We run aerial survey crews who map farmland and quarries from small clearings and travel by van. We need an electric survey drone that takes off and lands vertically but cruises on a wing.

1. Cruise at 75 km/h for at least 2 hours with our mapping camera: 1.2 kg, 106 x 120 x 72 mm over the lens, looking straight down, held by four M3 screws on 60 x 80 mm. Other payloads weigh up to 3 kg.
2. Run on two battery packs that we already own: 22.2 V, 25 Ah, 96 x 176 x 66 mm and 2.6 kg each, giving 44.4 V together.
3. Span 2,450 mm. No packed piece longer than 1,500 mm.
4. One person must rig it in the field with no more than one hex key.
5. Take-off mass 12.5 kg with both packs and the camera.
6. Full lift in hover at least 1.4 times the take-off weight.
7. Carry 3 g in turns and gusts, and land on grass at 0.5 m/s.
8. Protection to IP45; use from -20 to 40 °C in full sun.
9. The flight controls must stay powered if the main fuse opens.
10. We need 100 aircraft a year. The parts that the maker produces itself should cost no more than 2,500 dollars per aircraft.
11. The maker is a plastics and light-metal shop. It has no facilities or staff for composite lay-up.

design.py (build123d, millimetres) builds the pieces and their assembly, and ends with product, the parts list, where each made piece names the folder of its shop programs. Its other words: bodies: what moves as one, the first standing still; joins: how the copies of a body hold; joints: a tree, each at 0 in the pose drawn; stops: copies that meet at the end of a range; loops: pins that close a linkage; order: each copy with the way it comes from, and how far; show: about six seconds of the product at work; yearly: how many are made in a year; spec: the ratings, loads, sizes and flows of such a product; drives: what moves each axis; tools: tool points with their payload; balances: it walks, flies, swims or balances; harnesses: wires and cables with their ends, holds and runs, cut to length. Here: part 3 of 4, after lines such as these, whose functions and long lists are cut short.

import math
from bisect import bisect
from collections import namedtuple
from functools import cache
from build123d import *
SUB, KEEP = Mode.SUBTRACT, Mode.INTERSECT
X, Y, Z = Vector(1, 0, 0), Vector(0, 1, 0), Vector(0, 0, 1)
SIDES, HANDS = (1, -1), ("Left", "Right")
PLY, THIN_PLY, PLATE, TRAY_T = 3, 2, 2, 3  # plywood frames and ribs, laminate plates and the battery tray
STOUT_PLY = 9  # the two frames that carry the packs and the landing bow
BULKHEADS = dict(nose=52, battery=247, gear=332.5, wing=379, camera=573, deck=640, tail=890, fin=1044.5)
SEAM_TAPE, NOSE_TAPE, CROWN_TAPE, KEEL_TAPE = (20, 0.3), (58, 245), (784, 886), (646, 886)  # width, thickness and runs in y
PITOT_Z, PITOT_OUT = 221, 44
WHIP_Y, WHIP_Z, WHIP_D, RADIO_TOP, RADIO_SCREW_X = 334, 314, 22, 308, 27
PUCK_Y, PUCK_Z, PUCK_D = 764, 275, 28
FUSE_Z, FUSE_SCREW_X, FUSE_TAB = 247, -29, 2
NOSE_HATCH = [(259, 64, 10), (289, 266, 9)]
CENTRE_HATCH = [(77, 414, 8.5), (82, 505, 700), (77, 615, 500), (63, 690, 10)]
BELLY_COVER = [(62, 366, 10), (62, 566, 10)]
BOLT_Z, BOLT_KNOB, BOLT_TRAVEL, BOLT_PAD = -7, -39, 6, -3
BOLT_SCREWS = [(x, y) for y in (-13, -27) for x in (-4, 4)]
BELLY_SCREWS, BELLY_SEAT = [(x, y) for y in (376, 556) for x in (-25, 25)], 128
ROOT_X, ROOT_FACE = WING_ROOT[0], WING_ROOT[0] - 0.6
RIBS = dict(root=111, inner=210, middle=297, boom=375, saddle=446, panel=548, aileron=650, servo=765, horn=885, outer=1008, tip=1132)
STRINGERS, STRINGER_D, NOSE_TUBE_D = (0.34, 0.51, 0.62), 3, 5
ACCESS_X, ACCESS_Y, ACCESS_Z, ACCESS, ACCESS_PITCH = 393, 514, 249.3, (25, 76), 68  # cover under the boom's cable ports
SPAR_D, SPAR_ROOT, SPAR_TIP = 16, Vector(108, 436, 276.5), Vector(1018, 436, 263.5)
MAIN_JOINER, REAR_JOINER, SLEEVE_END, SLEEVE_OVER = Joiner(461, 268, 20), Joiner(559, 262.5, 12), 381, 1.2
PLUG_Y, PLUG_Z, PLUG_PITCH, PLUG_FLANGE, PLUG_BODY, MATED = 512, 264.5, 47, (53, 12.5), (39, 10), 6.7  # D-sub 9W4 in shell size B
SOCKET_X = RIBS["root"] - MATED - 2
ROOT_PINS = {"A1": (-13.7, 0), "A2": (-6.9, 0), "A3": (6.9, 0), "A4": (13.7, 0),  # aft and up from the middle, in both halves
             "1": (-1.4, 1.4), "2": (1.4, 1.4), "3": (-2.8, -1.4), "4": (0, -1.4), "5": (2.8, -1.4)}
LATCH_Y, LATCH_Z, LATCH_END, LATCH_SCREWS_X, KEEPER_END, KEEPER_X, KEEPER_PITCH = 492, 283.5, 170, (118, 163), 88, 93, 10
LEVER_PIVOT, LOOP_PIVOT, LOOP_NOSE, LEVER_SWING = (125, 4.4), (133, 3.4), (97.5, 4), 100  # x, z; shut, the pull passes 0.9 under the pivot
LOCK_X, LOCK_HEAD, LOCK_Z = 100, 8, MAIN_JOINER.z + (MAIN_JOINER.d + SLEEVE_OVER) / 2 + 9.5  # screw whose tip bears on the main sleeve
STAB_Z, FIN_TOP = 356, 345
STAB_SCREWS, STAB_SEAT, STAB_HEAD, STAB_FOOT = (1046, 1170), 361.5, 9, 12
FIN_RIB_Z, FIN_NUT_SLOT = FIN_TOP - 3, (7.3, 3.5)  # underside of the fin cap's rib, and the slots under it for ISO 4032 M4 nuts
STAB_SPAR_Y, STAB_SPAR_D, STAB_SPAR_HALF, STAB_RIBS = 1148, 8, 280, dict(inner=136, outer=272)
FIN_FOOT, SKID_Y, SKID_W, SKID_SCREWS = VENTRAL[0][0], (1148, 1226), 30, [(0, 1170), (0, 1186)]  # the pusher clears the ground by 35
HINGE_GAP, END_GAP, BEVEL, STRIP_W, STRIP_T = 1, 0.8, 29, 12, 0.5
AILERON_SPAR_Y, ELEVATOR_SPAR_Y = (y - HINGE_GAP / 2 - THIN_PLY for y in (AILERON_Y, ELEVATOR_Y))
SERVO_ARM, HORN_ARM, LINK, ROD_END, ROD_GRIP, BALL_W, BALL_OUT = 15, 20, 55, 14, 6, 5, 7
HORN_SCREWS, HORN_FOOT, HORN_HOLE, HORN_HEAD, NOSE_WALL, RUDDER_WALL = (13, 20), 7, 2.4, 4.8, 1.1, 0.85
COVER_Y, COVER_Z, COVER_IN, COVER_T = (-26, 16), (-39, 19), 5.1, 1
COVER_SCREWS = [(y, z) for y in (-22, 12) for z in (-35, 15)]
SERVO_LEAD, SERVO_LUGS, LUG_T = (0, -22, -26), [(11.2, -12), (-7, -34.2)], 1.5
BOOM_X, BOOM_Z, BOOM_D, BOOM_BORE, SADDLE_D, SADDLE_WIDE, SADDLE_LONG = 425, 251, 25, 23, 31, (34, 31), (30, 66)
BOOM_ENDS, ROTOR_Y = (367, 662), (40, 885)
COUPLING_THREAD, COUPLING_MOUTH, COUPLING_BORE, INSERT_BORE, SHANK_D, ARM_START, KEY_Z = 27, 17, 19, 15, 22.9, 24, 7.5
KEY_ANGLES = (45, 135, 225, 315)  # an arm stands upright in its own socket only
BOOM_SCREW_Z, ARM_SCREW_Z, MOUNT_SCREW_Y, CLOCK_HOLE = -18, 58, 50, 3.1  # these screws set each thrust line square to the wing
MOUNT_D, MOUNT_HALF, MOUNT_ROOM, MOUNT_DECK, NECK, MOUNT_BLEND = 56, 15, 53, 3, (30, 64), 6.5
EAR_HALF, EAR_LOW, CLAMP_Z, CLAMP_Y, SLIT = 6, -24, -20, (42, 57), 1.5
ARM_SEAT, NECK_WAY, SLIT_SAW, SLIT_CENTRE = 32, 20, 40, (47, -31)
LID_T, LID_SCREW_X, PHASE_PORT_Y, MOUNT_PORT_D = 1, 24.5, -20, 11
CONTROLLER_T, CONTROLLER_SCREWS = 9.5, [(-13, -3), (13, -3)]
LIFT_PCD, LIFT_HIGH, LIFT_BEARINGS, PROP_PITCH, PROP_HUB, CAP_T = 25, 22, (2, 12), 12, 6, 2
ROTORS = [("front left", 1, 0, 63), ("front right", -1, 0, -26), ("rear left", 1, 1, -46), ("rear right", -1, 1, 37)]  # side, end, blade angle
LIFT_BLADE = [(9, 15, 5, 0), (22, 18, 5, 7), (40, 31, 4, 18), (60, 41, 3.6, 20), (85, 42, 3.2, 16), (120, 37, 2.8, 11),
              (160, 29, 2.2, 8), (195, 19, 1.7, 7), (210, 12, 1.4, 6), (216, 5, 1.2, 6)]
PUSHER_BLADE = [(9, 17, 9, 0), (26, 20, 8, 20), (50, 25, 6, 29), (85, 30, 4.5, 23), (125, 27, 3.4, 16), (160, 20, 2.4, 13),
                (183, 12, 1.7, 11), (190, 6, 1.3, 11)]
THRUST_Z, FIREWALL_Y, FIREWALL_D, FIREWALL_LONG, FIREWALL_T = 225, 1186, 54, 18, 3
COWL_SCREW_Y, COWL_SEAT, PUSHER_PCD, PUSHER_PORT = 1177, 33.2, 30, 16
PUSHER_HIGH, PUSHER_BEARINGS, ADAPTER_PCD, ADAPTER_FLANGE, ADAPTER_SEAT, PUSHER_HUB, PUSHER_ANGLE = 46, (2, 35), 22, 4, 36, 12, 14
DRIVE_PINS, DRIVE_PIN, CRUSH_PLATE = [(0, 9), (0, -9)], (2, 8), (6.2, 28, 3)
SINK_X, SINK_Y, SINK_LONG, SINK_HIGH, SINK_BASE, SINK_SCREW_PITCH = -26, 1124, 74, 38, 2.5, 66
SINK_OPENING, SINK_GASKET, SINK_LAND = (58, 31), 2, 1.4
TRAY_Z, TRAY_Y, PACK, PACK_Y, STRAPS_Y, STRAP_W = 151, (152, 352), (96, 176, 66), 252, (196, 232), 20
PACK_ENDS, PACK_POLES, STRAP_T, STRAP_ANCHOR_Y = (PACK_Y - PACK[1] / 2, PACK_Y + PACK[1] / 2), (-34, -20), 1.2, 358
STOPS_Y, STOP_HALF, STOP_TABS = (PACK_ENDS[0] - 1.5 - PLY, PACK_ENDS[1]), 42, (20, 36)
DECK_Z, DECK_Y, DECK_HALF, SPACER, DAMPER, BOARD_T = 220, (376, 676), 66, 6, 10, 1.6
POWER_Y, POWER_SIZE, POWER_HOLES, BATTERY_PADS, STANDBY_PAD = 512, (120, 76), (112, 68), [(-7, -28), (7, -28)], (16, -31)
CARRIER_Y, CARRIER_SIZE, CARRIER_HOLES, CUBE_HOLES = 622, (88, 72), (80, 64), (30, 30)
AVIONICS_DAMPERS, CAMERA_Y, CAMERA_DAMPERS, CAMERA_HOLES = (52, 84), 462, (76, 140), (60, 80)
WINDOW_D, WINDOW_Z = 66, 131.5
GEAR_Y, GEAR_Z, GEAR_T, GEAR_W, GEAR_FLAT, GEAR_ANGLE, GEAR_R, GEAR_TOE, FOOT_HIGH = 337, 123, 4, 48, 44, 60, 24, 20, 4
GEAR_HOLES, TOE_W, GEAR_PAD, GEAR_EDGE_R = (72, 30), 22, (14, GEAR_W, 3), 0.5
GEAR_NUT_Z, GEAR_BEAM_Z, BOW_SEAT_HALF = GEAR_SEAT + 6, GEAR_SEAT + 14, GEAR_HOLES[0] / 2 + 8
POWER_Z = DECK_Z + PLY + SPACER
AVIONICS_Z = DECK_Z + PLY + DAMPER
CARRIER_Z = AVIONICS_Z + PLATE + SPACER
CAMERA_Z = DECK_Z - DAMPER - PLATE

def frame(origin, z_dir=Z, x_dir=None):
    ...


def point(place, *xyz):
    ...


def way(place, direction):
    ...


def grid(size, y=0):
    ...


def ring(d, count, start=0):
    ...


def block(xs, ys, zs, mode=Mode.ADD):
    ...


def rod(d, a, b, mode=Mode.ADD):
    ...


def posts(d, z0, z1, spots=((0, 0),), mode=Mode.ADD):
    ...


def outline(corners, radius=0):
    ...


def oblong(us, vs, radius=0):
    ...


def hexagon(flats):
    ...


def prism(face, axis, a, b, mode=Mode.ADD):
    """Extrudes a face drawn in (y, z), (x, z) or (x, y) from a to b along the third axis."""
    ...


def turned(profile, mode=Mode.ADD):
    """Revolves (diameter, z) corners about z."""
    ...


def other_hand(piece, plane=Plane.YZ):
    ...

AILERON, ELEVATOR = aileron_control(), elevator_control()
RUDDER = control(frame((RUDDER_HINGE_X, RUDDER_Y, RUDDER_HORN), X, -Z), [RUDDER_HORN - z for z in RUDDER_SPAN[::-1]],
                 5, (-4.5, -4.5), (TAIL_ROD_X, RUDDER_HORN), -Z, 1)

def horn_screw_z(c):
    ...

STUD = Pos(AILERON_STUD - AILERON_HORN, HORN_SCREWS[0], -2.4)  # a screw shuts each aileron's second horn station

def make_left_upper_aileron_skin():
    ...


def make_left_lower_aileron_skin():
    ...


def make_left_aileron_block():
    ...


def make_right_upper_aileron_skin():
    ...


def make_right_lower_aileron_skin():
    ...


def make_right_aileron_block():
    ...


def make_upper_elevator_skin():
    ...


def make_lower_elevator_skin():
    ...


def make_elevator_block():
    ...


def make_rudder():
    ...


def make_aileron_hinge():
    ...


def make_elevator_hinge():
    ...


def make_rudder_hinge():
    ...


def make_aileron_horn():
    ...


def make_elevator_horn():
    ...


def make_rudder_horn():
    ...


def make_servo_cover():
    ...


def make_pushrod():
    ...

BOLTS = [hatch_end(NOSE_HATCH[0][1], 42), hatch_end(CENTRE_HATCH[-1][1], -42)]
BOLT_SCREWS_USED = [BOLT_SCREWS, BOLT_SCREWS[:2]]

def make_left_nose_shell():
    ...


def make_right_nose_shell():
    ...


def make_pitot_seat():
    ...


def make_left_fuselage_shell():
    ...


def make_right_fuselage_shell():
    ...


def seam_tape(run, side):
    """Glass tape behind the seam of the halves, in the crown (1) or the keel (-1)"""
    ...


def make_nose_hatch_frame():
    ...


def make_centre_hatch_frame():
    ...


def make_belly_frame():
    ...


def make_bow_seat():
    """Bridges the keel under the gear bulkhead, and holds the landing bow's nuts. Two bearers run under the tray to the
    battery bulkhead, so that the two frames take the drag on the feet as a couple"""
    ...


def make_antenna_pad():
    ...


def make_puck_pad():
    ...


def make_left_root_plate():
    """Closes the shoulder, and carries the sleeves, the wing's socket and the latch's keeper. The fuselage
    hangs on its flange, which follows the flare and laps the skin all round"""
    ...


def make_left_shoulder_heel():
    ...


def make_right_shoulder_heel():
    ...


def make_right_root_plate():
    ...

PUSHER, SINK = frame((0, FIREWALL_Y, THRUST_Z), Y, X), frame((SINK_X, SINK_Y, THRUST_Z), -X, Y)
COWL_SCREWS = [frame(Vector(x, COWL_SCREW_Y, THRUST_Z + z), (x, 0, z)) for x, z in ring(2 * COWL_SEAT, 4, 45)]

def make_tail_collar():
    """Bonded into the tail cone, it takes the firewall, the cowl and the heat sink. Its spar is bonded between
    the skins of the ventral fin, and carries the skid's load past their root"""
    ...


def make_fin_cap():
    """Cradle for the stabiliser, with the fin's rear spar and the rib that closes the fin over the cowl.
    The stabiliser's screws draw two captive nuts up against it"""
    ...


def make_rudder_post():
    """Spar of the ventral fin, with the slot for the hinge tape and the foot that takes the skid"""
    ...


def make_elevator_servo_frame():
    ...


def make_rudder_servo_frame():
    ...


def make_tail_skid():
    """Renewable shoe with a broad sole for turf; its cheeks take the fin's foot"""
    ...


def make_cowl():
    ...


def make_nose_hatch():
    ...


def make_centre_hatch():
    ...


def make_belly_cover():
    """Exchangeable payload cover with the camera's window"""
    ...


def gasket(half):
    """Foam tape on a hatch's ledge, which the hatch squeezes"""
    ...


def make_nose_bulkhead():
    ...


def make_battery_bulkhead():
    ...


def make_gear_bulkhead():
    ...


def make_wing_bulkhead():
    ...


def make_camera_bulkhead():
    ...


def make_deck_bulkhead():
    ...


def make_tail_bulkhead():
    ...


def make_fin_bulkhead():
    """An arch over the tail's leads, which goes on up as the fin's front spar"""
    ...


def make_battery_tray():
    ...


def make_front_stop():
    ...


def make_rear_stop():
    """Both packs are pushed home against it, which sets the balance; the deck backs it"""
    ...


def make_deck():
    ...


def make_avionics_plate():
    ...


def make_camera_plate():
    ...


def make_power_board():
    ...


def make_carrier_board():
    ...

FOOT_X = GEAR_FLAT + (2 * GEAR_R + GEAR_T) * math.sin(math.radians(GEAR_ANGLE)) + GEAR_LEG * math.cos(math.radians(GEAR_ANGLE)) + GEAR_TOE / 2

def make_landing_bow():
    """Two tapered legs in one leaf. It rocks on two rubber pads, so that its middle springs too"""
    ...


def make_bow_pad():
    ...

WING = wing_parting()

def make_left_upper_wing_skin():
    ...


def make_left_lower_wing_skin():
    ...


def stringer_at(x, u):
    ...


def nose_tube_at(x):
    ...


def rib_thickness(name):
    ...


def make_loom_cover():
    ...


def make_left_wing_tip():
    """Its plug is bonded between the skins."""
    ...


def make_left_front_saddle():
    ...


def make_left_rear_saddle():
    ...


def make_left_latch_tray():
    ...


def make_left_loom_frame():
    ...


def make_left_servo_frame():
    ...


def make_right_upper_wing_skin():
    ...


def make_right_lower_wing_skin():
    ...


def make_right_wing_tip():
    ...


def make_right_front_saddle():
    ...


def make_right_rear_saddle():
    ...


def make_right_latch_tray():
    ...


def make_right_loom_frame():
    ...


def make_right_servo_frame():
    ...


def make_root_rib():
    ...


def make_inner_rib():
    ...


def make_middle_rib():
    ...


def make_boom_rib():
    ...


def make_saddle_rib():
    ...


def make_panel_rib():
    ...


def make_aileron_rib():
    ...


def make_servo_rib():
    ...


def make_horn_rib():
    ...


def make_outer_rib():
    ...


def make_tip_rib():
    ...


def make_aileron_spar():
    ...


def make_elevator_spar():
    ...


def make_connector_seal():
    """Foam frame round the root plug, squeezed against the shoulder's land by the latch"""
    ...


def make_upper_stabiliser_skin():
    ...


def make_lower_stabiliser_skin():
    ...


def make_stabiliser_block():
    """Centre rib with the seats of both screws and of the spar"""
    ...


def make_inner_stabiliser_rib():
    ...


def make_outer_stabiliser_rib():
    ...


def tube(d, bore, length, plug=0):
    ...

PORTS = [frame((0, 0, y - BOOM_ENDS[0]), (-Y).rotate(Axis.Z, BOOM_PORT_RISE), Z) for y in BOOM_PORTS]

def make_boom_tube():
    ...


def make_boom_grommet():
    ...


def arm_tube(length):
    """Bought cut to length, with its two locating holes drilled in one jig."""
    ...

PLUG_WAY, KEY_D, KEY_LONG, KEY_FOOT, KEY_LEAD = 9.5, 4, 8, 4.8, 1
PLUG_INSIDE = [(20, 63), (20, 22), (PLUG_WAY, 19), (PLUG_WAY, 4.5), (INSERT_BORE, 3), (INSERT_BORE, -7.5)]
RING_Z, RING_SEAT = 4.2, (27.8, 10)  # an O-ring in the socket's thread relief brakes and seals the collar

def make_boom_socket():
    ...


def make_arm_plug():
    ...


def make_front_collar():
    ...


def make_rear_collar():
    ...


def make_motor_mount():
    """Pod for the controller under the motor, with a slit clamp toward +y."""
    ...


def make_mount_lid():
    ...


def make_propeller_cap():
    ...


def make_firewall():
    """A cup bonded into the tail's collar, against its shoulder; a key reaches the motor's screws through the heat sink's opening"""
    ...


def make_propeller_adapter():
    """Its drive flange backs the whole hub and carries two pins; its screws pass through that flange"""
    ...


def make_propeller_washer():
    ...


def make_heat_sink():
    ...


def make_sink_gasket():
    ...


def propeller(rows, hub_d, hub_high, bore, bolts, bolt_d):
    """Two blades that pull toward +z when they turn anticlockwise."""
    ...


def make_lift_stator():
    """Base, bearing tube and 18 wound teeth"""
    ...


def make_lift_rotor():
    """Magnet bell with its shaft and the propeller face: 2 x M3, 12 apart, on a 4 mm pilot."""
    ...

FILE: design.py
def make_pusher_stator():
    with BuildPart() as stator:
        turned([(23, 0), (49, 0), (49, 7), (18, 7), (18, 12), (23, 12), (23, 37), (18, 37), (18, 40), (12.99, 40), (12.99, 35), (11.5, 35),
                (11.5, 7), (12.99, 7), (12.99, 2), (23, 2)])
        with Locations((0, 0, 24.5)):
            with PolarLocations(15, 12):
                Box(8, 5.4, 30)
            with PolarLocations(19.4, 12):
                Box(1.4, 8, 25)
        posts(4, 0, 7, ring(PUSHER_PCD, 4, 45), SUB)
    return stator.part


def make_pusher_rotor():
    with BuildPart() as rotor:
        turned([(0, 0.3), (6, 0.3), (6, 1.2), (5, 1.2), (5, 1.95), (6, 1.95), (6, 40), (8, 40), (8, 41), (46, 41), (46, 8), (49, 8), (49, 42),
                (42, PUSHER_HIGH), (5.96, PUSHER_HIGH), (5.96, PUSHER_HIGH + 5), (0, PUSHER_HIGH + 5)])
        with Locations((0, 0, 24.5)), PolarLocations(22, 14):
            Box(2.2, 7, 25)
        posts(3, 41, PUSHER_HIGH, ring(ADAPTER_PCD, 3), SUB)
        posts(5, 41, PUSHER_HIGH, ring(36, 6, 30), SUB)
    return rotor.part


def make_lift_controller():
    with BuildPart() as esc:
        prism(oblong((-16, 16), (-13, 17), 3), "z", -CONTROLLER_T, 0)
        block((-14, 14), (0, 6), (-15, -CONTROLLER_T))
        posts(2.7, -CONTROLLER_T, 0, CONTROLLER_SCREWS, SUB)
    return esc.part


def case(wide, long, high, radius=3):
    with BuildPart() as unit:
        with BuildSketch():
            RectangleRounded(wide, long, radius)
        extrude(amount=high)
    return unit.part


def make_servo_case():
    with BuildPart() as servo:
        prism(oblong((-5, 5), (-22, 8), 1), "z", -31, 0)
        for y, z in SERVO_LUGS:
            block((-LUG_T / 2, LUG_T / 2), (y - 3.3, y + 3.3), (z - 3.3, z + 3.3))
            rod(2.4, (-LUG_T, y, z), (LUG_T, y, z), SUB)
        posts(5.1, -4, 0, mode=SUB)
    return servo.part


def make_servo_arm():
    with BuildPart() as arm:
        posts(5, -4, 2.5)
        with BuildSketch(Plane.XY.offset(2.5)), Locations((SERVO_ARM / 2, 0)):
            SlotCenterToCenter(SERVO_ARM, 5.6)
        extrude(amount=BALL_OUT - BALL_W / 2 - 2.5)
        posts(2, 0, 9, [(SERVO_ARM, 0)], SUB)
    return arm.part


def make_rod_end():
    with BuildPart() as end:
        posts(7, -1.2, 1.2)
        block((0, 7.5), (-1.5, 1.5), (-1.2, 1.2))
        rod(3.8, (7, 0, 0), (ROD_END, 0, 0))
        Sphere(2.45, mode=SUB)
        rod(2, (ROD_END - ROD_GRIP - 0.8, 0, 0), (ROD_END, 0, 0), SUB)
    return end.part


def make_link_ball():
    with BuildPart() as ball:
        Sphere(2.4)
        posts(3, -BALL_W / 2, BALL_W / 2)
        posts(2.1, -3, 3, mode=SUB)
    return ball.part


def root_connector(male):
    """D-sub 9W4, shell size B of IEC 60807-3: flange on z = 0, mating toward +z"""
    power = [at for pin, at in ROOT_PINS.items() if "A" in pin]
    with BuildPart() as plug:
        add([case(*PLUG_FLANGE, 1, 1), Pos(Z=-6) * case(*PLUG_BODY, 6, 2)])
        if male:
            prism(oblong((-19.9, 19.9), (-4.6, 4.6), 2), "z", 1, 6.9)
            prism(oblong((-19.5, 19.5), (-4.2, 4.2), 1.6), "z", 1, 7, SUB)
            posts(3.6, 1, 6.5, power)
        else:
            prism(oblong((-19.2, 19.2), (-3.95, 3.95), 1.5), "z", 1, 7.2)
            posts(3.7, 1.5, 8, power, SUB)
        posts(3.1, 0, 1, ring(PLUG_PITCH, 2), SUB)
    return plug.part


def arm_connector(male):
    """The boom screw holds the socket insert by a dimple; the plug insert is bonded while mated to one"""
    with BuildPart() as insert:
        posts(INSERT_BORE - 0.1, *((-7.5, 3) if male else (-22, -8)))
        posts(3.5 if male else 3.6, -14 if male else -15, -7.5, ring(7, 2), Mode.ADD if male else SUB)
        posts(1 if male else 1.1, -13, -7.5, ring(9, 2, 90), Mode.ADD if male else SUB)
        if not male:
            for a, b in zip(*(ring(d, 4, KEY_ANGLES[0]) for d in (INSERT_BORE - 2, BOOM_D))):
                rod(CLOCK_HOLE, (*a, BOOM_SCREW_Z), (*b, BOOM_SCREW_Z), SUB)
    return insert.part


def cross_pin(d, at, half, mode=Mode.ADD):
    rod(d, (at[0], -half, at[1]), (at[0], half, at[1]), mode)


def make_wing_latch():
    """Base of the over-centre draw latch, with the lever's pivot."""
    with BuildPart() as latch:
        prism(oblong((113, LATCH_END - 2), (-7, 7), 2), "z", 0, 1)
        block((LEVER_PIVOT[0] - 2, LEVER_PIVOT[0] + 2), (-2, 2), (1, LEVER_PIVOT[1]))
        cross_pin(4, LEVER_PIVOT, 2)
        cross_pin(2, LEVER_PIVOT, 5.2)
        posts(2.4, 0, 1, [(x, 0) for x in LATCH_SCREWS_X], SUB)
    return latch.part


def make_latch_lever():
    x, z = LEVER_PIVOT
    with BuildPart() as lever:
        prism(outline([(x, z - 2.2), (x, z + 2.2), (146, z + 2.2), (153, 8), (153, 6.8), (145, 5.2), (138, 1), (131, 1)]), "y", -5.2, 5.2)
        prism(oblong((x - 10, 153), (-5.2, 5.2), 4.5), "z", 0, 10, KEEP)
        cross_pin(4.4, LEVER_PIVOT, 5.2)
        block((x - 3, x + 3.5), (-2.1, 2.1), (0, 10), SUB)
        for pivot in (LEVER_PIVOT, LOOP_PIVOT):
            cross_pin(2.1, pivot, 6, SUB)
    return lever.part


def make_latch_loop():
    with BuildPart() as loop:
        for s in SIDES:
            cross_pin(2, (LOOP_NOSE, LOOP_PIVOT)[s > 0], 7.4)
            rod(1.8, *((x, s * 6.3, z) for x, z in (LOOP_NOSE, LOOP_PIVOT)))
    return loop.part


def make_latch_keeper():
    hook, rail = LOOP_NOSE[0] + 1, LOOP_NOSE[1] - 1
    with BuildPart() as keeper:
        prism(oblong((88.5, 105), (-8, 8), 2), "z", 0, 1)
        prism(outline([(hook, 1), (hook, 5), (hook - 1.5, 6.5), (hook - 1.5, 7.2), (101, 7.2), (105, 1)]), "y", -4, 4)
        block((88.5, hook), (-2, 2), (1, rail))
        posts(2.4, 0, 1, [(KEEPER_X, k * KEEPER_PITCH / 2) for k in SIDES], SUB)
    return keeper.part


def make_bolt_case():
    with BuildPart() as latch:
        prism(oblong((-6.5, 6.5), (-49, -9), 2), "z", BOLT_Z - 3, BOLT_PAD)
        rod(3.1, (0, -48, BOLT_Z), (0, 0, BOLT_Z), SUB)
        block((-1.3, 1.3), (BOLT_KNOB - BOLT_TRAVEL - 1.25, BOLT_KNOB + 1.25), (BOLT_Z, 0), SUB)
        posts(2, BOLT_Z - 2, 0, BOLT_SCREWS, SUB)
    return latch.part


def make_hatch_bolt():
    with BuildPart() as bolt:
        rod(3, (0, BOLT_KNOB - 2.5, BOLT_Z), (0, -1, BOLT_Z))
        chamfer(bolt.edges().sort_by(Axis.Y)[-1], 0.7)
        posts(2.5, BOLT_Z, 7, [(0, BOLT_KNOB)])
    return bolt.part


def make_pitot():
    with BuildPart() as pitot:
        turned([(1.5, -16), (6, -16), (6, PITOT_OUT - 2), (3.5, PITOT_OUT), (1.5, PITOT_OUT)])
    return pitot.part


def make_whip():
    with BuildPart() as whip:
        turned([(6.35, 0), (22, 0), (22, 3), (14, 6), (13, 112), (11, 124), (6, 150), (4.5, 204), (3, 208), (0, 208), (0, 9), (6.35, 9)])
    return whip.part


def make_radio():
    with BuildPart() as radio:
        prism(oblong((-33, 33), (-20, 20), 3), "z", -14, 0)
        posts(6.35, 0, WHIP_Z - RADIO_TOP + 7)
        posts(3, -6, 0, ring(2 * RADIO_SCREW_X, 2), SUB)
    return radio.part


def make_puck():
    with BuildPart() as puck:
        turned([(0, -9), (8, -9), (8, 0), (28, 0), (28, 10.5), (25, 12), (0, 12)])
    return puck.part


def make_autopilot():
    with BuildPart() as cube:
        block((-19, 19), (-19, 19), (0, 22))
        chamfer(cube.edges().filter_by(Axis.Z), 3)
        block((-13, 13), (-5, 5), (0, 5), SUB)
        posts(2.5, 0, 7, grid(CUBE_HOLES), SUB)
    return cube.part


def make_camera():
    with BuildPart() as camera:
        prism(oblong((-53, 53), (-60, 60), 10), "z", -56, 0)
        turned([(0, -56), (62, -56), (62, -72), (54, -72), (50, -69), (0, -69)])
        posts(3, -8, 0, grid(CAMERA_HOLES), SUB)
    return camera.part


def make_battery():
    with BuildPart() as pack:
        prism(oblong((-PACK[0] / 2, PACK[0] / 2), (0, PACK[2]), 4), "y", -PACK[1] / 2, PACK[1] / 2)
        for x in PACK_POLES:  # AS150 contacts, 7 mm
            rod(7, (x, -PACK[1] / 2, PACK[2] / 2), (x, 12 - PACK[1] / 2, PACK[2] / 2), SUB)
    return pack.part

def make_fuse_holder():
    with BuildPart() as holder:  # its lid faces the nose hatch's bay
        prism(oblong((-24, 16), (-12, 12), 3), "z", 0, 15)
        prism(oblong((FUSE_SCREW_X - 5, -20), (-5, 5), 3), "z", 0, FUSE_TAB)
        posts(3.2, 0, FUSE_TAB, [(FUSE_SCREW_X, 0)], SUB)
    return holder.part


def make_strap():
    with BuildPart() as strap:
        prism(oblong((-PACK[0] / 2 - STRAP_T, PACK[0] / 2 + STRAP_T), (-STRAP_T, TRAY_T + 2 * PACK[2] + STRAP_T), 1.4),
              "y", -STRAP_W / 2, STRAP_W / 2)
        prism(oblong((-PACK[0] / 2, PACK[0] / 2), (0, TRAY_T + 2 * PACK[2])), "y", -STRAP_W, STRAP_W, SUB)
    return strap.part


def make_long_strap():
    """From the tray's nose over both packs to the deck: it draws them onto the rear stop and holds their tails down"""
    (front, rear), top, deck, t = PACK_ENDS, TRAY_Z + TRAY_T + 2 * PACK[2], DECK_Z + PLY, STRAP_T
    first, last = STRAPS_Y[0] - STRAP_W / 2, STRAPS_Y[1] + STRAP_W / 2
    # y, z of each corner on the inside, and the step to the outside
    run = [(front - 10, TRAY_Z - t, 0, t), (front, TRAY_Z - t, -t, t), (front, top, -t, t), (first, top + t, 0, t), (last, top + t, 0, t),
           (rear, top, t, t), (rear, deck, t, t), (STRAP_ANCHOR_Y, deck, t, t), (STRAP_ANCHOR_Y, DECK_Z, t, -t), (STRAP_ANCHOR_Y - 10, DECK_Z, 0, -t)]
    with BuildPart() as strap:
        prism(outline([(y, z) for y, z, *_ in run] + [(y + dy, z + dz) for y, z, dy, dz in run[::-1]]), "x", -STRAP_W / 2, STRAP_W / 2)
    return strap.part


def make_damper():
    with BuildPart() as bobbin:
        turned([(3, 0), (10, 0), (10, 2), (8, 4), (8, 6), (10, 8), (10, DAMPER), (3, DAMPER), (3, 6.5), (0, 6.5), (0, 3.5), (3, 3.5)])
    return bobbin.part


def make_standoff():
    with BuildPart() as standoff:
        prism(hexagon(5), "z", 0, SPACER)
        posts(3, -7, 0)
        posts(3, 1, SPACER, mode=SUB)
    return standoff.part


def screw(d, length, head, high, kind):
    """kind: cap, button, pan, tapping or sunk."""
    end, taper = (0.2, 0.8) if kind == "tapping" else (0.76, 0.12)
    tip = [(0, -length), (end * d, -length), (d, taper * d - length)]
    top = {"sunk": [(d, -high), (head, 0), (0, 0)], "cap": [(d, 0), (head, 0), (head, 0.9 * high), (0.9 * head, high), (0, high)]}.get(
        kind, [(d, 0), (head, 0), (head, (0.15 if kind == "button" else 0.5) * high), (0.8 * head, 0.75 * high), (0.5 * head, high), (0, high)])
    with BuildPart() as fastener:
        turned(tip + top)
        z = top[-1][1]
        if kind in ("pan", "tapping"):
            with Locations((0, 0, z)), PolarLocations(0, 2, angular_range=180):
                Box(0.9 * d, 0.22 * d, 1.2 * high, mode=SUB)
        else:
            prism(hexagon((0.8 if kind == "cap" else 0.64) * d), "z", z - 0.6 * high, z, SUB)
    return fastener.part


def set_screw(d, length):
    with BuildPart() as fastener:
        posts(d, -length, 0)
        prism(hexagon(d / 2), "z", -2, 0, SUB)
    return fastener.part


def nut(d, flats, high, locking=0):
    with BuildPart() as fastener:
        prism(hexagon(flats), "z", 0, high)
        posts(0.92 * flats, 0, high + locking)
        posts(d, 0, high + locking, mode=SUB)
    return fastener.part


def washer(bore, d, high, gap=0):
    with BuildPart() as plain:
        turned([(bore, 0), (d, 0), (d, high), (bore, high)])
        if gap:
            block((0, d), (-gap / 2, gap / 2), (0, high), SUB)
    return plain.part


def o_ring(bore, cord):
    with BuildPart() as seal:
        Torus((bore + cord) / 2, cord / 2)
    return seal.part


# ---------------------------------------------------------------- places

def flipped(v):
    return Vector(-v.X, v.Y, v.Z)


def opposite(place, turn=False):
    """The matching place on the right side, for a piece that is symmetric in its own y, or with turn in its own x."""
    return frame(flipped(place.position), flipped(way(place, Z)), flipped(way(place, X)) * (-1 if turn else 1))


Linkage = namedtuple("Linkage", "name carrier hinge middle droop case arm cover balls travel")


def linkage(name, carrier, c, travel, right=False):
    hinge, servo, out = (opposite(c.hinge, True), opposite(c.servo, True), -c.out) if right else (c.hinge, c.servo, c.out)
    arm = servo * Rot(Z=90 - 90 * out)
    balls = (arm * Pos(SERVO_ARM, 0, BALL_OUT), hinge * frame((0, 0, -HORN_ARM), -X, Y))
    return Linkage(name, carrier, hinge, sum(c.span) / (-2 if right else 2), c.droop, servo, arm,
                   servo * frame((out * (COVER_IN + COVER_T / 2) - COVER_T / 2, 0, 0), X, Y), balls, travel)


def rod_end_place(ball, other):
    along, axis = (other.position - ball.position).normalized(), way(ball, Z)
    return frame(ball.position, axis - along * axis.dot(along), along)


def bay_screws(spots, height):
    return [frame(point(k.case, 0, y, z) + way(k.arm, X) * height, way(k.arm, X)) for k in LINKAGES for y, z in spots]


def upright(y, thick=PLY):
    return frame((0, y + thick, 0), -Y, X)


def across_span(x, thick):
    return [frame((s * (x + thick / 2) - thick / 2, 0, 0), X, Y) for s in SIDES]


def rib_places(name):
    return across_span(RIBS[name], rib_thickness(name))


def tube_run(at, first, last):
    """The length of a tube from one rib through another, and its places in both wings."""
    a, b = at(RIBS[first]), at(RIBS[last] + rib_thickness(last))
    return int(b.X - a.X), [frame(a, b - a), opposite(frame(a, b - a))]


def level(spots, z, direction=Z):
    return [frame((x, y, z), direction, X) for x, y in spots]


CONTROLS = (AILERON, AILERON, ELEVATOR, RUDDER)
LINKAGES = [linkage("left aileron", "Aileron spar-1", AILERON, 20), linkage("right aileron", "Aileron spar-2", AILERON, 20, True),
            linkage("elevator", "Elevator spar-1", ELEVATOR, 20), linkage("rudder", "Rudder post-1", RUDDER, 25)]
PARTINGS, WINGS = [k.hinge * Rot(X=-k.droop) for k in LINKAGES], [WING, opposite(WING, True)]
STRINGER_RUNS = [tube_run(lambda x: stringer_at(x, u), "root", "tip") for u in STRINGERS]
NOSE_RUNS = [tube_run(nose_tube_at, *ends) for ends in (("root", "boom"), ("saddle", "tip"))]
HORN_SEATS = [k.hinge * Pos(0, y, horn_screw_z(c)) for k, c in zip(LINKAGES, CONTROLS) for y in HORN_SCREWS]
BOOMS = [frame((s * BOOM_X, y, BOOM_Z), Y * s, Z) for s, y in zip(SIDES, BOOM_ENDS)]
OUTWARD = [Y * (2 * end - 1) for _, _, end, _ in ROTORS]
STATIONS = [frame((s * BOOM_X, BOOM_ENDS[end], BOOM_Z), out, Z) for (_, s, end, _), out in zip(ROTORS, OUTWARD)]
COUPLINGS = [station * Rot(Z=angle) for station, angle in zip(STATIONS, KEY_ANGLES)]
LATCHES = [Location((0, LATCH_Y, LATCH_Z), (0, 0, turn)) for turn in (0, 180)]
ACCESSES = [Pos(s * ACCESS_X, ACCESS_Y, ACCESS_Z) for s in SIDES]
MOUNTS = [Location((s * BOOM_X, ROTOR_Y[end], BOOM_Z), (0, 0, 180 * end)) for _, s, end, _ in ROTORS]
MOTORS = [mount * Pos(Z=MOUNT_HALF) for mount in MOUNTS]
BELLS = [Location(motor.position, (0, 0, angle)) for motor, (*_, angle) in zip(MOTORS, ROTORS)]
CLOCKWISE, ANTICLOCKWISE = (BELLS[0], BELLS[3]), (BELLS[1], BELLS[2])
ARMS = [abs(ROTOR_Y[end] - BOOM_ENDS[end]) - ARM_START - ARM_SEAT for end in (0, 1)]
ADAPTER = PUSHER * Pos(Z=PUSHER_HIGH) * Rot(Z=-PUSHER_ANGLE)
ROD_ENDS = [rod_end_place(*k.balls[::s]) for k in LINKAGES for s in SIDES]
ROOT_SOCKETS = [frame((s * SOCKET_X, PLUG_Y, PLUG_Z), X * s, Y) for s in SIDES]
ROOT_PLUGS = [frame((s * RIBS["root"], PLUG_Y, PLUG_Z), X * -s, Y) for s in SIDES]
AIRSPEED, FUSE = (frame((0, BULKHEADS["nose"] + PLY, z), Y, X) for z in (190, FUSE_Z))
PACKS = [Pos(0, PACK_Y, TRAY_Z + TRAY_T + k * PACK[2]) for k in (0, 1)]
SLEEVE, SLEEVE_PLUG = SLEEVE_END - ROOT_X, 3
JOINER = 2 * (SLEEVE_END - SLEEVE_PLUG) - 1

if __name__ == "__main__":
    lift_propeller = propeller(LIFT_BLADE, 25, PROP_HUB, 4, ring(PROP_PITCH, 2), 3.2)
    pusher_propeller = other_hand(propeller(PUSHER_BLADE, 28, PUSHER_HUB, 6.1, DRIVE_PINS, DRIVE_PIN[0] + 0.1), Plane.XZ)
    clockwise_propeller, cap = other_hand(lift_propeller, Plane.XZ), make_propeller_cap()
    m3x6, tap_2_2, tap_2_9 = screw(3, 6, 5.7, 1.65, "button"), screw(2.2, 6.5, 4.2, 1.8, "tapping"), screw(2.9, 9.5, 5.5, 2.4, "tapping")
    (m3x4, m3x5, m3x10), lock_nut = (screw(3, length, 5.7, 1.65, "button") for length in (4, 5, 10)), nut(3, 5.5, 2.4, 1.6)
    main_sleeve, rear_sleeve = (tube(j.d + SLEEVE_OVER, j.d + 0.1, SLEEVE, SLEEVE_PLUG) for j in (MAIN_JOINER, REAR_JOINER))
    power_holes, carrier_holes = grid(POWER_HOLES, POWER_Y), grid(CARRIER_HOLES, CARRIER_Y)

    def each(piece, places, pattern=(Location(),)):
        return [place * spot * piece for place in places for spot in pattern]

    assembly = Compound(children=[
        Location() * make_left_fuselage_shell(),  # Left fuselage shell-1
        Location() * make_right_fuselage_shell(),  # Right fuselage shell-1
        Location() * make_left_nose_shell(),  # Left nose shell-1
        Location() * make_right_nose_shell(),  # Right nose shell-1
        Location() * make_left_root_plate(),  # Left root plate-1
        Location() * make_right_root_plate(),  # Right root plate-1
        Location() * make_left_shoulder_heel(),  # Left shoulder heel-1
        Location() * make_right_shoulder_heel(),  # Right shoulder heel-1
        Location() * make_nose_hatch_frame(),  # Nose hatch frame-1
        Location() * make_centre_hatch_frame(),  # Centre hatch frame-1
        Location() * make_belly_frame(),  # Belly frame-1
        Location() * make_pitot_seat(),  # Pitot seat-1
        Location() * make_bow_seat(),  # Bow seat-1
        Location() * make_antenna_pad(),  # Antenna pad-1
        Location() * make_puck_pad(),  # Puck pad-1
        Location() * make_tail_collar(),  # Tail collar-1
        Location() * make_fin_cap(),  # Fin cap-1
        Location() * make_rudder_post(),  # Rudder post-1
        Location() * make_elevator_servo_frame(),  # Elevator servo frame-1
        Location() * make_rudder_servo_frame(),  # Rudder servo frame-1
        Location() * seam_tape(NOSE_TAPE, -1),  # Nose tape-1
        Location() * seam_tape(KEEL_TAPE, -1),  # Keel tape-1
        Location() * seam_tape(CROWN_TAPE, 1),  # Crown tape-1
        Location() * make_cowl(),  # Cowl-1
        Location() * make_nose_hatch(),  # Nose hatch-1
        Location() * make_centre_hatch(),  # Centre hatch-1
        Location() * make_belly_cover(),  # Belly cover-1
        Location() * gasket(NOSE_HATCH),  # Nose gasket-1
        Location() * gasket(CENTRE_HATCH),  # Centre gasket-1
        Location() * gasket(BELLY_COVER),  # Belly gasket-1
        Pos(0, CAMERA_Y, WINDOW_Z) * washer(0, WINDOW_D, 2),  # Window-1
        *each(screw(2.2, 9.5, 4.2, 1.8, "tapping"), level(BELLY_SCREWS, BELLY_SEAT, -Z)),  # Belly screw
        *each(make_bolt_case(), BOLTS),  # Bolt case
        *each(make_hatch_bolt(), BOLTS),  # Hatch bolt
        *each(screw(2, 8, 4, 1.6, "pan"), [b * Pos(x, y, -0.4) for b, used in zip(BOLTS, BOLT_SCREWS_USED) for x, y in used]),  # Bolt screw
        upright(BULKHEADS["nose"]) * make_nose_bulkhead(),  # Nose bulkhead-1
        upright(BULKHEADS["battery"], STOUT_PLY) * make_battery_bulkhead(),  # Battery bulkhead-1
        upright(BULKHEADS["gear"], STOUT_PLY) * make_gear_bulkhead(),  # Gear bulkhead-1
        upright(BULKHEADS["wing"]) * make_wing_bulkhead(),  # Wing bulkhead-1
        upright(BULKHEADS["camera"]) * make_camera_bulkhead(),  # Camera bulkhead-1
        upright(BULKHEADS["deck"]) * make_deck_bulkhead(),  # Deck bulkhead-1
        upright(BULKHEADS["tail"]) * make_tail_bulkhead(),  # Tail bulkhead-1
        upright(BULKHEADS["fin"]) * make_fin_bulkhead(),  # Fin bulkhead-1
        Pos(Z=TRAY_Z) * make_battery_tray(),  # Battery tray-1
        Pos(Z=DECK_Z) * make_deck(),  # Deck-1
        Pos(0, GEAR_Y, GEAR_Z - GEAR_T) * make_landing_bow(),  # Landing bow-1
        *each(washer(0, 16, -FOOT_HIGH), [Pos(s * FOOT_X, GEAR_Y, FOOT_HIGH) for s in SIDES]),  # Foot
        *each(make_bow_pad(), [Pos(s * GEAR_HOLES[0] / 2, GEAR_Y, GEAR_Z) for s in SIDES]),  # Bow pad
        *each(nut(4, 7, 3.2, 1.8), level(grid(GEAR_HOLES, GEAR_Y), GEAR_NUT_Z)),  # Bow nut
        *each(screw(4, 20, 7.6, 2.2, "button"), level(grid(GEAR_HOLES, GEAR_Y), GEAR_Z - GEAR_T, -Z)),  # Bow screw
        Location() * make_tail_skid(),  # Tail skid-1
        *each(screw(2.9, 13, 5.5, 2.4, "tapping"), level(SKID_SCREWS, FIN_FOOT - 3, -Z)),  # Skid screw

        *each(make_battery(), PACKS),  # Battery
        *each(make_strap(), [Pos(0, y, TRAY_Z) for y in STRAPS_Y]),  # Strap
        Location() * make_long_strap(),  # Long strap-1
        Pos(Z=TRAY_Z + TRAY_T) * upright(STOPS_Y[0]) * make_front_stop(),  # Front stop-1
        Pos(Z=TRAY_Z + TRAY_T) * upright(STOPS_Y[1]) * make_rear_stop(),  # Rear stop-1
        FUSE * make_fuse_holder(),  # Main fuse-1
        FUSE * Pos(FUSE_SCREW_X, 0, FUSE_TAB) * m3x10,  # Holder screw-1
        FUSE * frame((FUSE_SCREW_X, 0, -PLY), -Z) * lock_nut,  # Holder nut-1
        Pos(0, POWER_Y, POWER_Z) * make_power_board(),  # Power board-1
        Pos(0, CARRIER_Y, AVIONICS_Z) * make_avionics_plate(),  # Avionics plate-1
        Pos(0, CARRIER_Y, CARRIER_Z) * make_carrier_board(),  # Carrier board-1
        Pos(0, CARRIER_Y, CARRIER_Z + BOARD_T) * make_autopilot(),  # Autopilot-1
        *each(screw(2.5, 6, 4.5, 2.5, "cap"), level(grid(CUBE_HOLES, CARRIER_Y), CARRIER_Z, -Z)),  # Autopilot screw
        *each(make_standoff(), level(power_holes, POWER_Z - SPACER) + level(carrier_holes, CARRIER_Z - SPACER)),  # Standoff
        *each(lock_nut, level(power_holes, DECK_Z, -Z) + level(carrier_holes, AVIONICS_Z, -Z)),  # Standoff nut
        *each(m3x6, level(power_holes, POWER_Z + BOARD_T) + level(carrier_holes, CARRIER_Z + BOARD_T)),  # Board screw
        *each(make_damper(), level(grid(AVIONICS_DAMPERS, CARRIER_Y), DECK_Z + PLY) + level(grid(CAMERA_DAMPERS, CAMERA_Y), DECK_Z - DAMPER)),  # Damper
        *each(m3x6, level(grid(AVIONICS_DAMPERS, CARRIER_Y), DECK_Z, -Z) + level(grid(CAMERA_DAMPERS, CAMERA_Y), DECK_Z + PLY)),  # Deck screw
        *each(m3x5, level(grid(AVIONICS_DAMPERS, CARRIER_Y), AVIONICS_Z + PLATE) + level(grid(CAMERA_DAMPERS, CAMERA_Y), CAMERA_Z, -Z)),  # Plate screw
        Pos(0, CAMERA_Y, CAMERA_Z) * make_camera_plate(),  # Camera plate-1
        Pos(0, CAMERA_Y, CAMERA_Z) * make_camera(),  # Camera-1
        *each(m3x6, level(grid(CAMERA_HOLES, CAMERA_Y), CAMERA_Z + PLATE)),  # Camera screw
        frame((0, 0, PITOT_Z), -Y) * make_pitot(),  # Pitot-1
        AIRSPEED * case(26, 20, 12),  # Airspeed sensor-1
        Pos(0, WHIP_Y, RADIO_TOP) * make_radio(),  # Radio-1
        *each(m3x10, [Pos(s * RADIO_SCREW_X, WHIP_Y, WHIP_Z) for s in SIDES]),  # Radio screw
        Pos(0, WHIP_Y, WHIP_Z) * make_whip(),  # Whip antenna-1
        Pos(0, PUCK_Y, PUCK_Z) * make_puck(),  # GNSS puck-1

        WINGS[0] * make_left_upper_wing_skin(),  # Left upper wing skin-1
        WINGS[0] * make_left_lower_wing_skin(),  # Left lower wing skin-1
        WINGS[1] * make_right_upper_wing_skin(),  # Right upper wing skin-1
        WINGS[1] * make_right_lower_wing_skin(),  # Right lower wing skin-1
        Location() * make_left_wing_tip(),  # Left wing tip-1
        Location() * make_left_front_saddle(),  # Left front saddle-1
        Location() * make_left_rear_saddle(),  # Left rear saddle-1
        Location() * make_left_latch_tray(),  # Left latch tray-1
        Location() * make_left_loom_frame(),  # Left loom frame-1
        Location() * make_left_servo_frame(),  # Left servo frame-1
        Location() * make_right_wing_tip(),  # Right wing tip-1
        Location() * make_right_front_saddle(),  # Right front saddle-1
        Location() * make_right_rear_saddle(),  # Right rear saddle-1
        Location() * make_right_latch_tray(),  # Right latch tray-1
        Location() * make_right_loom_frame(),  # Right loom frame-1
        Location() * make_right_servo_frame(),  # Right servo frame-1
        *each(make_root_rib(), rib_places("root")),  # Root rib
        *each(make_inner_rib(), rib_places("inner")),  # Inner rib
        *each(make_middle_rib(), rib_places("middle")),  # Middle rib
        *each(make_boom_rib(), rib_places("boom")),  # Boom rib
        *each(make_saddle_rib(), rib_places("saddle")),  # Saddle rib
        *each(make_panel_rib(), rib_places("panel")),  # Panel rib
        *each(make_aileron_rib(), rib_places("aileron")),  # Aileron rib
        *each(make_servo_rib(), rib_places("servo")),  # Servo rib
        *each(make_horn_rib(), rib_places("horn")),  # Horn rib
        *each(make_outer_rib(), rib_places("outer")),  # Outer rib
        *each(make_tip_rib(), rib_places("tip")),  # Tip rib
        *each(make_aileron_spar(), [upright(AILERON_SPAR_Y, THIN_PLY), frame((0, AILERON_SPAR_Y, 0), Y, -X)]),  # Aileron spar
        *each(tube(STRINGER_D, STRINGER_D - 1, STRINGER_RUNS[0][0]), [places[i] for i in (0, 1) for _, places in STRINGER_RUNS]),  # Stringer
        *each(tube(NOSE_TUBE_D, NOSE_TUBE_D - 1, NOSE_RUNS[0][0]), NOSE_RUNS[0][1]),  # Inner nose tube
        *each(tube(NOSE_TUBE_D, NOSE_TUBE_D - 1, NOSE_RUNS[1][0]), NOSE_RUNS[1][1]),  # Outer nose tube
        *each(make_loom_cover(), ACCESSES),  # Loom cover
        *each(tap_2_2, ACCESSES, level(ring(ACCESS_PITCH, 2, 90), 0, -Z)),  # Loom screw
        *each(tube(SPAR_D, SPAR_D - 2, round((SPAR_TIP - SPAR_ROOT).length)), [spar := frame(SPAR_ROOT, SPAR_TIP - SPAR_ROOT), opposite(spar)]),  # Spar
        frame((-ROOT_FACE, *MAIN_JOINER[:2]), X) * tube(MAIN_JOINER.d + SLEEVE_OVER, MAIN_JOINER.d + 0.1, 2 * ROOT_FACE),  # Main body sleeve-1
        frame((-ROOT_FACE, *REAR_JOINER[:2]), X) * tube(REAR_JOINER.d + SLEEVE_OVER, REAR_JOINER.d + 0.1, 2 * ROOT_FACE),  # Rear body sleeve-1
        *each(main_sleeve, [frame((s * ROOT_X, *MAIN_JOINER[:2]), X * s) for s in SIDES]),  # Main wing sleeve
        *each(rear_sleeve, [frame((s * ROOT_X, *REAR_JOINER[:2]), X * s) for s in SIDES]),  # Rear wing sleeve
        frame((-JOINER / 2, *MAIN_JOINER[:2]), X) * tube(MAIN_JOINER.d, MAIN_JOINER.d - 2, JOINER),  # Main joiner-1
        frame((-JOINER / 2, *REAR_JOINER[:2]), X) * tube(REAR_JOINER.d, REAR_JOINER.d - 2, JOINER),  # Rear joiner-1
        *each(tap_2_9, [Pos(s * LOCK_X, MAIN_JOINER.y, LOCK_Z) for s in SIDES]),  # Sleeve screw
        *each(root_connector(False), ROOT_SOCKETS),  # Root socket
        *each(root_connector(True), ROOT_PLUGS),  # Root plug
        *each(tap_2_9, [place * Pos(x, y, 1) for place in ROOT_SOCKETS for x, y in ring(PLUG_PITCH, 2)]),  # Socket screw
        *each(screw(3, 8, 5.7, 1.65, "button"), [place * Pos(x, y, 1) for place in ROOT_PLUGS for x, y in ring(PLUG_PITCH, 2)]),  # Plug screw
        *each(nut(3, 5.5, 2.4), ROOT_PLUGS, level(ring(PLUG_PITCH, 2), -PLY, -Z)),  # Plug nut
        *each(make_connector_seal(), ROOT_PLUGS),  # Connector seal
        *each(make_wing_latch(), LATCHES),  # Wing latch
        *each(make_latch_lever(), LATCHES),  # Latch lever
        *each(make_latch_loop(), LATCHES),  # Latch loop
        *each(make_latch_keeper(), LATCHES),  # Latch keeper
        *each(tap_2_2, [place * Pos(x, 0, 1) for place in LATCHES for x in LATCH_SCREWS_X]),  # Latch screw
        *each(tap_2_2, [place * Pos(KEEPER_X, k * KEEPER_PITCH / 2, 1) for place in LATCHES for k in SIDES]),  # Keeper screw

        Pos(Z=STAB_Z) * make_upper_stabiliser_skin(),  # Upper stabiliser skin-1
        Pos(Z=STAB_Z) * make_lower_stabiliser_skin(),  # Lower stabiliser skin-1
        Location() * make_stabiliser_block(),  # Stabiliser block-1
        *each(make_inner_stabiliser_rib(), across_span(STAB_RIBS["inner"], THIN_PLY)),  # Inner stabiliser rib
        *each(make_outer_stabiliser_rib(), across_span(STAB_RIBS["outer"], THIN_PLY)),  # Outer stabiliser rib
        upright(ELEVATOR_SPAR_Y, THIN_PLY) * make_elevator_spar(),  # Elevator spar-1
        frame((-STAB_SPAR_HALF, STAB_SPAR_Y, STAB_Z), X) * tube(STAB_SPAR_D, STAB_SPAR_D - 2, 2 * STAB_SPAR_HALF),  # Stabiliser spar-1
        *each(nut(4, 7, 3.2), [frame((0, y, FIN_RIB_Z), -Z, Y) for y in STAB_SCREWS]),  # Fin nut
        *each(screw(4, 25, 7, 4, "cap"), [Pos(0, y, STAB_SEAT) for y in STAB_SCREWS]),  # Stabiliser screw

        PARTINGS[0] * make_left_upper_aileron_skin(),  # Left upper aileron skin-1
        PARTINGS[0] * make_left_lower_aileron_skin(),  # Left lower aileron skin-1
        LINKAGES[0].hinge * make_left_aileron_block(),  # Left aileron block-1
        PARTINGS[1] * make_right_upper_aileron_skin(),  # Right upper aileron skin-1
        PARTINGS[1] * make_right_lower_aileron_skin(),  # Right lower aileron skin-1
        LINKAGES[1].hinge * make_right_aileron_block(),  # Right aileron block-1
        *each(tap_2_2, [AILERON.hinge * STUD, opposite(AILERON.hinge * STUD)]),  # Aileron screw
        PARTINGS[2] * make_upper_elevator_skin(),  # Upper elevator skin-1
        PARTINGS[2] * make_lower_elevator_skin(),  # Lower elevator skin-1
        ELEVATOR.hinge * make_elevator_block(),  # Elevator block-1
        RUDDER.hinge * make_rudder(),  # Rudder-1
        *each(make_aileron_hinge(), (strips := [place * Pos(k.middle, 0, -STRIP_T / 2) for k, place in zip(LINKAGES, PARTINGS)])[:2]),  # Aileron hinge
        strips[2] * make_elevator_hinge(),  # Elevator hinge-1
        strips[3] * make_rudder_hinge(),  # Rudder hinge-1
        *each(make_aileron_horn(), [k.hinge for k in LINKAGES[:2]]),  # Aileron horn
        ELEVATOR.hinge * make_elevator_horn(),  # Elevator horn-1
        RUDDER.hinge * make_rudder_horn(),  # Rudder horn-1
        *each(screw(2.2, 13, 4.2, 1.8, "tapping"), HORN_SEATS),  # Horn screw
        *each(make_servo_case(), [k.case for k in LINKAGES]),  # Servo
        *each(make_servo_arm(), [k.arm for k in LINKAGES]),  # Servo arm
        *each(make_servo_cover(), [k.cover for k in LINKAGES]),  # Servo cover
        *each(tap_2_2, bay_screws(SERVO_LUGS, LUG_T / 2)),  # Lug screw
        *each(tap_2_2, bay_screws(COVER_SCREWS, COVER_IN + COVER_T)),  # Cover screw
        *each(make_link_ball(), [ball for k in LINKAGES for ball in k.balls]),  # Link ball
        *each(make_rod_end(), ROD_ENDS),  # Rod end
        *each(nut(2, 4, 1.6), ROD_ENDS, [frame((ROD_END, 0, 0), X)]),  # Rod nut
        *each(make_pushrod(), [rod_end_place(*k.balls) * frame((ROD_END - ROD_GRIP, 0, 0), X) for k in LINKAGES]),  # Pushrod
        *each(screw(2, 8, 3.8, 2, "cap"), [k.balls[0] * Pos(Z=BALL_W / 2) for k in LINKAGES]),  # Link screw
        *each(screw(2, 14, 3.8, 2, "cap"), [k.balls[1] * Pos(Z=5.5) for k in LINKAGES]),  # Horn bolt
        *each(nut(2, 4, 1.6, 0.6), [k.balls[1] * frame((0, 0, -5.5), -Z, X) for k in LINKAGES]),  # Horn nut

        *each(make_boom_tube(), BOOMS),  # Boom tube
        *each(make_boom_grommet(), BOOMS, PORTS),  # Boom grommet
        *each(set_screw(3, 10), STATIONS, [frame((-INSERT_BORE / 2 - 9, 0, BOOM_SCREW_Z), -X)]),  # Boom screw
        *each(make_boom_socket(), COUPLINGS),  # Boom socket
        *each(arm_connector(False), COUPLINGS),  # Boom connector
        *each(make_arm_plug(), COUPLINGS),  # Arm plug
        *each(arm_connector(True), COUPLINGS),  # Arm connector
        *each(washer(0, KEY_D, KEY_LONG), [place * frame((KEY_FOOT, 0, KEY_Z), X) for place in COUPLINGS]),  # Key pin
        *each(o_ring(25, 1.5), [place * Pos(Z=RING_Z) for place in COUPLINGS]),  # Collar ring
        *each(make_front_collar(), COUPLINGS[:2]),  # Front collar
        *each(make_rear_collar(), COUPLINGS[2:]),  # Rear collar
        *each(arm_tube(ARMS[0]), [place * Pos(Z=ARM_START) for place in STATIONS[:2]]),  # Front arm
        *each(arm_tube(ARMS[1]), [place * Pos(Z=ARM_START) for place in STATIONS[2:]]),  # Rear arm
        *each(make_motor_mount(), MOUNTS),  # Motor mount
        *each(m3x4, STATIONS, [frame((BOOM_D / 2, 0, ARM_SCREW_Z), X)]),  # Arm screw
        *each(m3x4, MOUNTS, [frame((MOUNT_HALF, MOUNT_SCREW_Y, 0), X)]),  # Mount screw
        *each(screw(3, 12, 5.5, 3, "cap"), [place * frame((EAR_HALF, y, CLAMP_Z), X) for place in MOUNTS for y in CLAMP_Y]),  # Clamp screw
        *each(make_lift_controller(), [place * Pos(Z=MOUNT_HALF - MOUNT_DECK) for place in MOUNTS]),  # Lift controller
        *each(screw(2.5, 12, 4.5, 2.5, "cap"), MOUNTS, level(CONTROLLER_SCREWS, MOUNT_HALF - MOUNT_DECK - CONTROLLER_T, -Z)),  # Controller screw
        *each(make_mount_lid(), [place * Pos(Z=-MOUNT_HALF - LID_T) for place in MOUNTS]),  # Mount lid
        *each(screw(2.5, 6, 4.7, 1.3, "button"), MOUNTS, level(ring(2 * LID_SCREW_X, 2), -MOUNT_HALF - LID_T, -Z)),  # Lid screw
        *each(make_lift_stator(), MOTORS),  # Lift stator
        *each(screw(3, 6, 6.72, 1.86, "sunk"), MOTORS, level(ring(LIFT_PCD, 4, 45), -MOUNT_DECK, -Z)),  # Motor screw
        *each(washer(9, 15, 5), [place * Pos(Z=z) for place in MOTORS for z in LIFT_BEARINGS]),  # Lift bearing outer
        *each(washer(6, 8.9, 5), [place * Pos(Z=z) for place in MOTORS for z in LIFT_BEARINGS]),  # Lift bearing inner

        *each(make_lift_rotor(), BELLS),  # Lift rotor
        *each(washer(5, 11, 0.7, 4.1), [place * Pos(Z=1.25) for place in MOTORS]),  # Lift clip
        *each(clockwise_propeller, [place * Pos(Z=LIFT_HIGH) for place in CLOCKWISE]),  # Clockwise propeller
        *each(lift_propeller, [place * Pos(Z=LIFT_HIGH) for place in ANTICLOCKWISE]),  # Anticlockwise propeller
        *each(cap, [place * Pos(Z=LIFT_HIGH + PROP_HUB) for place in CLOCKWISE]),  # Red cap
        *each(cap, [place * Pos(Z=LIFT_HIGH + PROP_HUB) for place in ANTICLOCKWISE]),  # Black cap
        *each(screw(3, 12, 5.7, 1.65, "button"), BELLS, level(ring(PROP_PITCH, 2), LIFT_HIGH + PROP_HUB + CAP_T)),  # Cap screw

        PUSHER * make_firewall(),  # Firewall-1
        *each(m3x10, COWL_SCREWS),  # Cowl screw
        PUSHER * make_pusher_stator(),  # Pusher stator-1
        *each(screw(4, 8, 7, 4, "cap"), [PUSHER * spot for spot in level(ring(PUSHER_PCD, 4, 45), -FIREWALL_T, -Z)]),  # Pusher screw
        *each(washer(8.3, 13, 5), [PUSHER * Pos(Z=z) for z in PUSHER_BEARINGS]),  # Pusher bearing outer
        *each(washer(6, 8.2, 5), [PUSHER * Pos(Z=z) for z in PUSHER_BEARINGS]),  # Pusher bearing inner
        PUSHER * Rot(Z=-PUSHER_ANGLE) * make_pusher_rotor(),  # Pusher rotor-1
        PUSHER * Pos(Z=1.25) * washer(5, 11, 0.7, 4.1),  # Pusher clip-1
        ADAPTER * make_propeller_adapter(),  # Propeller adapter-1
        *each(washer(0, *DRIVE_PIN), [ADAPTER], level(DRIVE_PINS, ADAPTER_SEAT - ADAPTER_FLANGE)),  # Drive pin
        *each(screw(3, 8, 5.5, 3, "cap"), [ADAPTER * spot for spot in level(ring(ADAPTER_PCD, 3), ADAPTER_FLANGE)]),  # Adapter screw
        ADAPTER * frame((0, 0, ADAPTER_SEAT + PUSHER_HUB), -Z, X) * pusher_propeller,  # Pusher propeller-1
        ADAPTER * Pos(Z=ADAPTER_SEAT + PUSHER_HUB) * make_propeller_washer(),  # Propeller washer-1
        ADAPTER * Pos(Z=ADAPTER_SEAT + PUSHER_HUB + CRUSH_PLATE[2]) * nut(6, 10, 5.2, 1.8),  # Propeller nut-1
        SINK * make_heat_sink(),  # Heat sink-1
        SINK * Pos(Z=-SINK_GASKET) * make_sink_gasket(),  # Sink gasket-1
        SINK * Pos(Z=-14) * case(55, 28, 14),  # Pusher controller-1
        *each(tap_2_9, [SINK * Pos(x, y, SINK_BASE) for x, y in ring(SINK_SCREW_PITCH, 2)]),  # Sink screw
    ])


# ---------------------------------------------------------------- pieces

WHITE, BLACK, CARBON, STEEL = "#eef0f4 paint", "#17181a paint", "#303034 plastic", "stainless steel"
ANODISED, RED_ANODISED = "#1d1e21 paint", "#c2202e paint"
ALLOY, LAMINATE = "aluminium 6061-T6", "phenolic laminate"
LIFT_MOTOR = "brushless outrunner motor 56 x 22, 260 rpm/V, 12S, 40 A, IP45"
PUSHER_MOTOR = "brushless outrunner motor 49 x 46, 230 rpm/V, 12S, 60 A, IP45"
SERVO = "slim wing servo 30 x 10 x 35, 7.4 V, metal gears 300:1, 0.9 N m, 2.5 A stalled, sealed, with JST PH socket"
BALL_LINK, HATCH_LATCH = "snap-on ball link rod end M2", "spring-loaded sliding hatch latch 40 x 13, closed case with a sealed bolt"
DRAW_LATCH, ROOT_CONTACTS = "over-centre draw latch 70 x 15", "4 x 40 A and 5 x 5 A"
COARSE = {2: 0.4, 2.5: 0.45, 3: 0.5, 4: 0.7, 6: 1, 6.35: 0.706, COUPLING_THREAD: 1}


def threads(d, z0, z1, spots=((0, 0),), male=False):
    return [{"male": male, "d": d, "pitch": COARSE[d], "from": [x, y, z0], "to": [x, y, z1]} for x, y in spots]


def cross_thread(d, a, b):
    return {"male": False, "d": d, "pitch": COARSE[d], "from": a, "to": b}


def clocking_threads(z, bore):
    return [cross_thread(3, [*a, z], [*b, z]) for a, b in zip(*(ring(d, 4, KEY_ANGLES[0]) for d in (SHANK_D, bore)))]


def made(material, finish, *names, **more):
    return {name: {"folder": name.lower().replace(" ", "_"), "material": material, "finish": finish, **more} for name in names}


def unit(bought, finish, grams, material=None, **more):
    return {"bought": bought, "finish": finish, "grams": grams, **({"material": material} if material else {}), **more}


def standard(bought, *names, **more):
    return {name: {"bought": bought, **more} for name in names}


def fibre_tube(fibre, d, bore, length, worked=""):
    density = {"carbon": 1.55e-3, "glass": 1.8e-3}[fibre]
    return unit(f"{fibre} fibre tube {d:g} x {bore:g} x {length:g}{worked}", CARBON if fibre == "carbon" else "#c9c48f plastic",
                round(math.pi / 4 * (d * d - bore * bore) * length * density))


PIECES = {
    **made("ASA", WHITE, *(f"{hand} {what} shell" for hand in HANDS for what in ("fuselage", "nose")),
           *(f"{hand} {face} {what} skin" for hand in HANDS for face in ("upper", "lower") for what in ("wing", "aileron")),
           *(f"{face} {what} skin" for face in ("Upper", "Lower") for what in ("stabiliser", "elevator"))),
    **made("PA12", WHITE, "Cowl", "Nose hatch", "Centre hatch", "Belly cover", "Rudder",
           *(f"{hand} {what}" for hand in HANDS for what in ("wing tip", "shoulder heel"))),
    **made("PA12", "white plastic", "Aileron horn", "Elevator horn", "Rudder horn", "Tail skid", "Nose hatch frame", "Centre hatch frame",
           "Belly frame", "Pitot seat", "Bow seat", "Antenna pad", "Puck pad", "Tail collar", "Fin cap", "Rudder post",
           "Elevator servo frame", "Rudder servo frame", "Stabiliser block", "Elevator block",
           *(f"{hand} {what}" for hand in HANDS
             for what in ("root plate", "front saddle", "rear saddle", "latch tray", "loom frame", "servo frame", "aileron block"))),
    **made("rubber EPDM", "black rubber", "Bow pad"),
    **made("fabric", "#77746a fabric", "Aileron hinge", "Elevator hinge", "Rudder hinge"),
    **made("foam", "#202020 plastic", "Connector seal", "Sink gasket"),
    **made("ASA", "#eef0f4 plastic", "Servo cover", "Loom cover"),
    **made("plywood", "plywood", *(f"{name.title()} bulkhead" for name in BULKHEADS), *(f"{name.title()} rib" for name in RIBS),
           "Deck", "Front stop", "Rear stop", "Aileron spar", "Elevator spar", "Inner stabiliser rib", "Outer stabiliser rib"),
    **made(LAMINATE, "#26262a plastic", "Battery tray", "Avionics plate", "Camera plate"),
    **made("FR4", "green", "Power board", "Carrier board"),
    **made("aluminium 5052-H32", ANODISED, "Mount lid"),
    **made("aluminium 7075-T6", ANODISED, "Landing bow"),
    **made("aluminium 6063-T6", ANODISED, "Heat sink"),
    **made(ALLOY, ANODISED, "Boom tube", "Propeller washer"),
    **made(ALLOY, ANODISED, "Arm plug", threads=clocking_threads(ARM_SCREW_Z, PLUG_INSIDE[0][0])),
    **made(ALLOY, ANODISED, "Boom socket", threads=threads(COUPLING_THREAD, COUPLING_MOUTH, 5, male=True) + clocking_threads(BOOM_SCREW_Z, INSERT_BORE)),
    **made(ALLOY, ANODISED, "Front collar", "Rear collar", threads=threads(COUPLING_THREAD, RING_SEAT[1], COUPLING_MOUTH)),
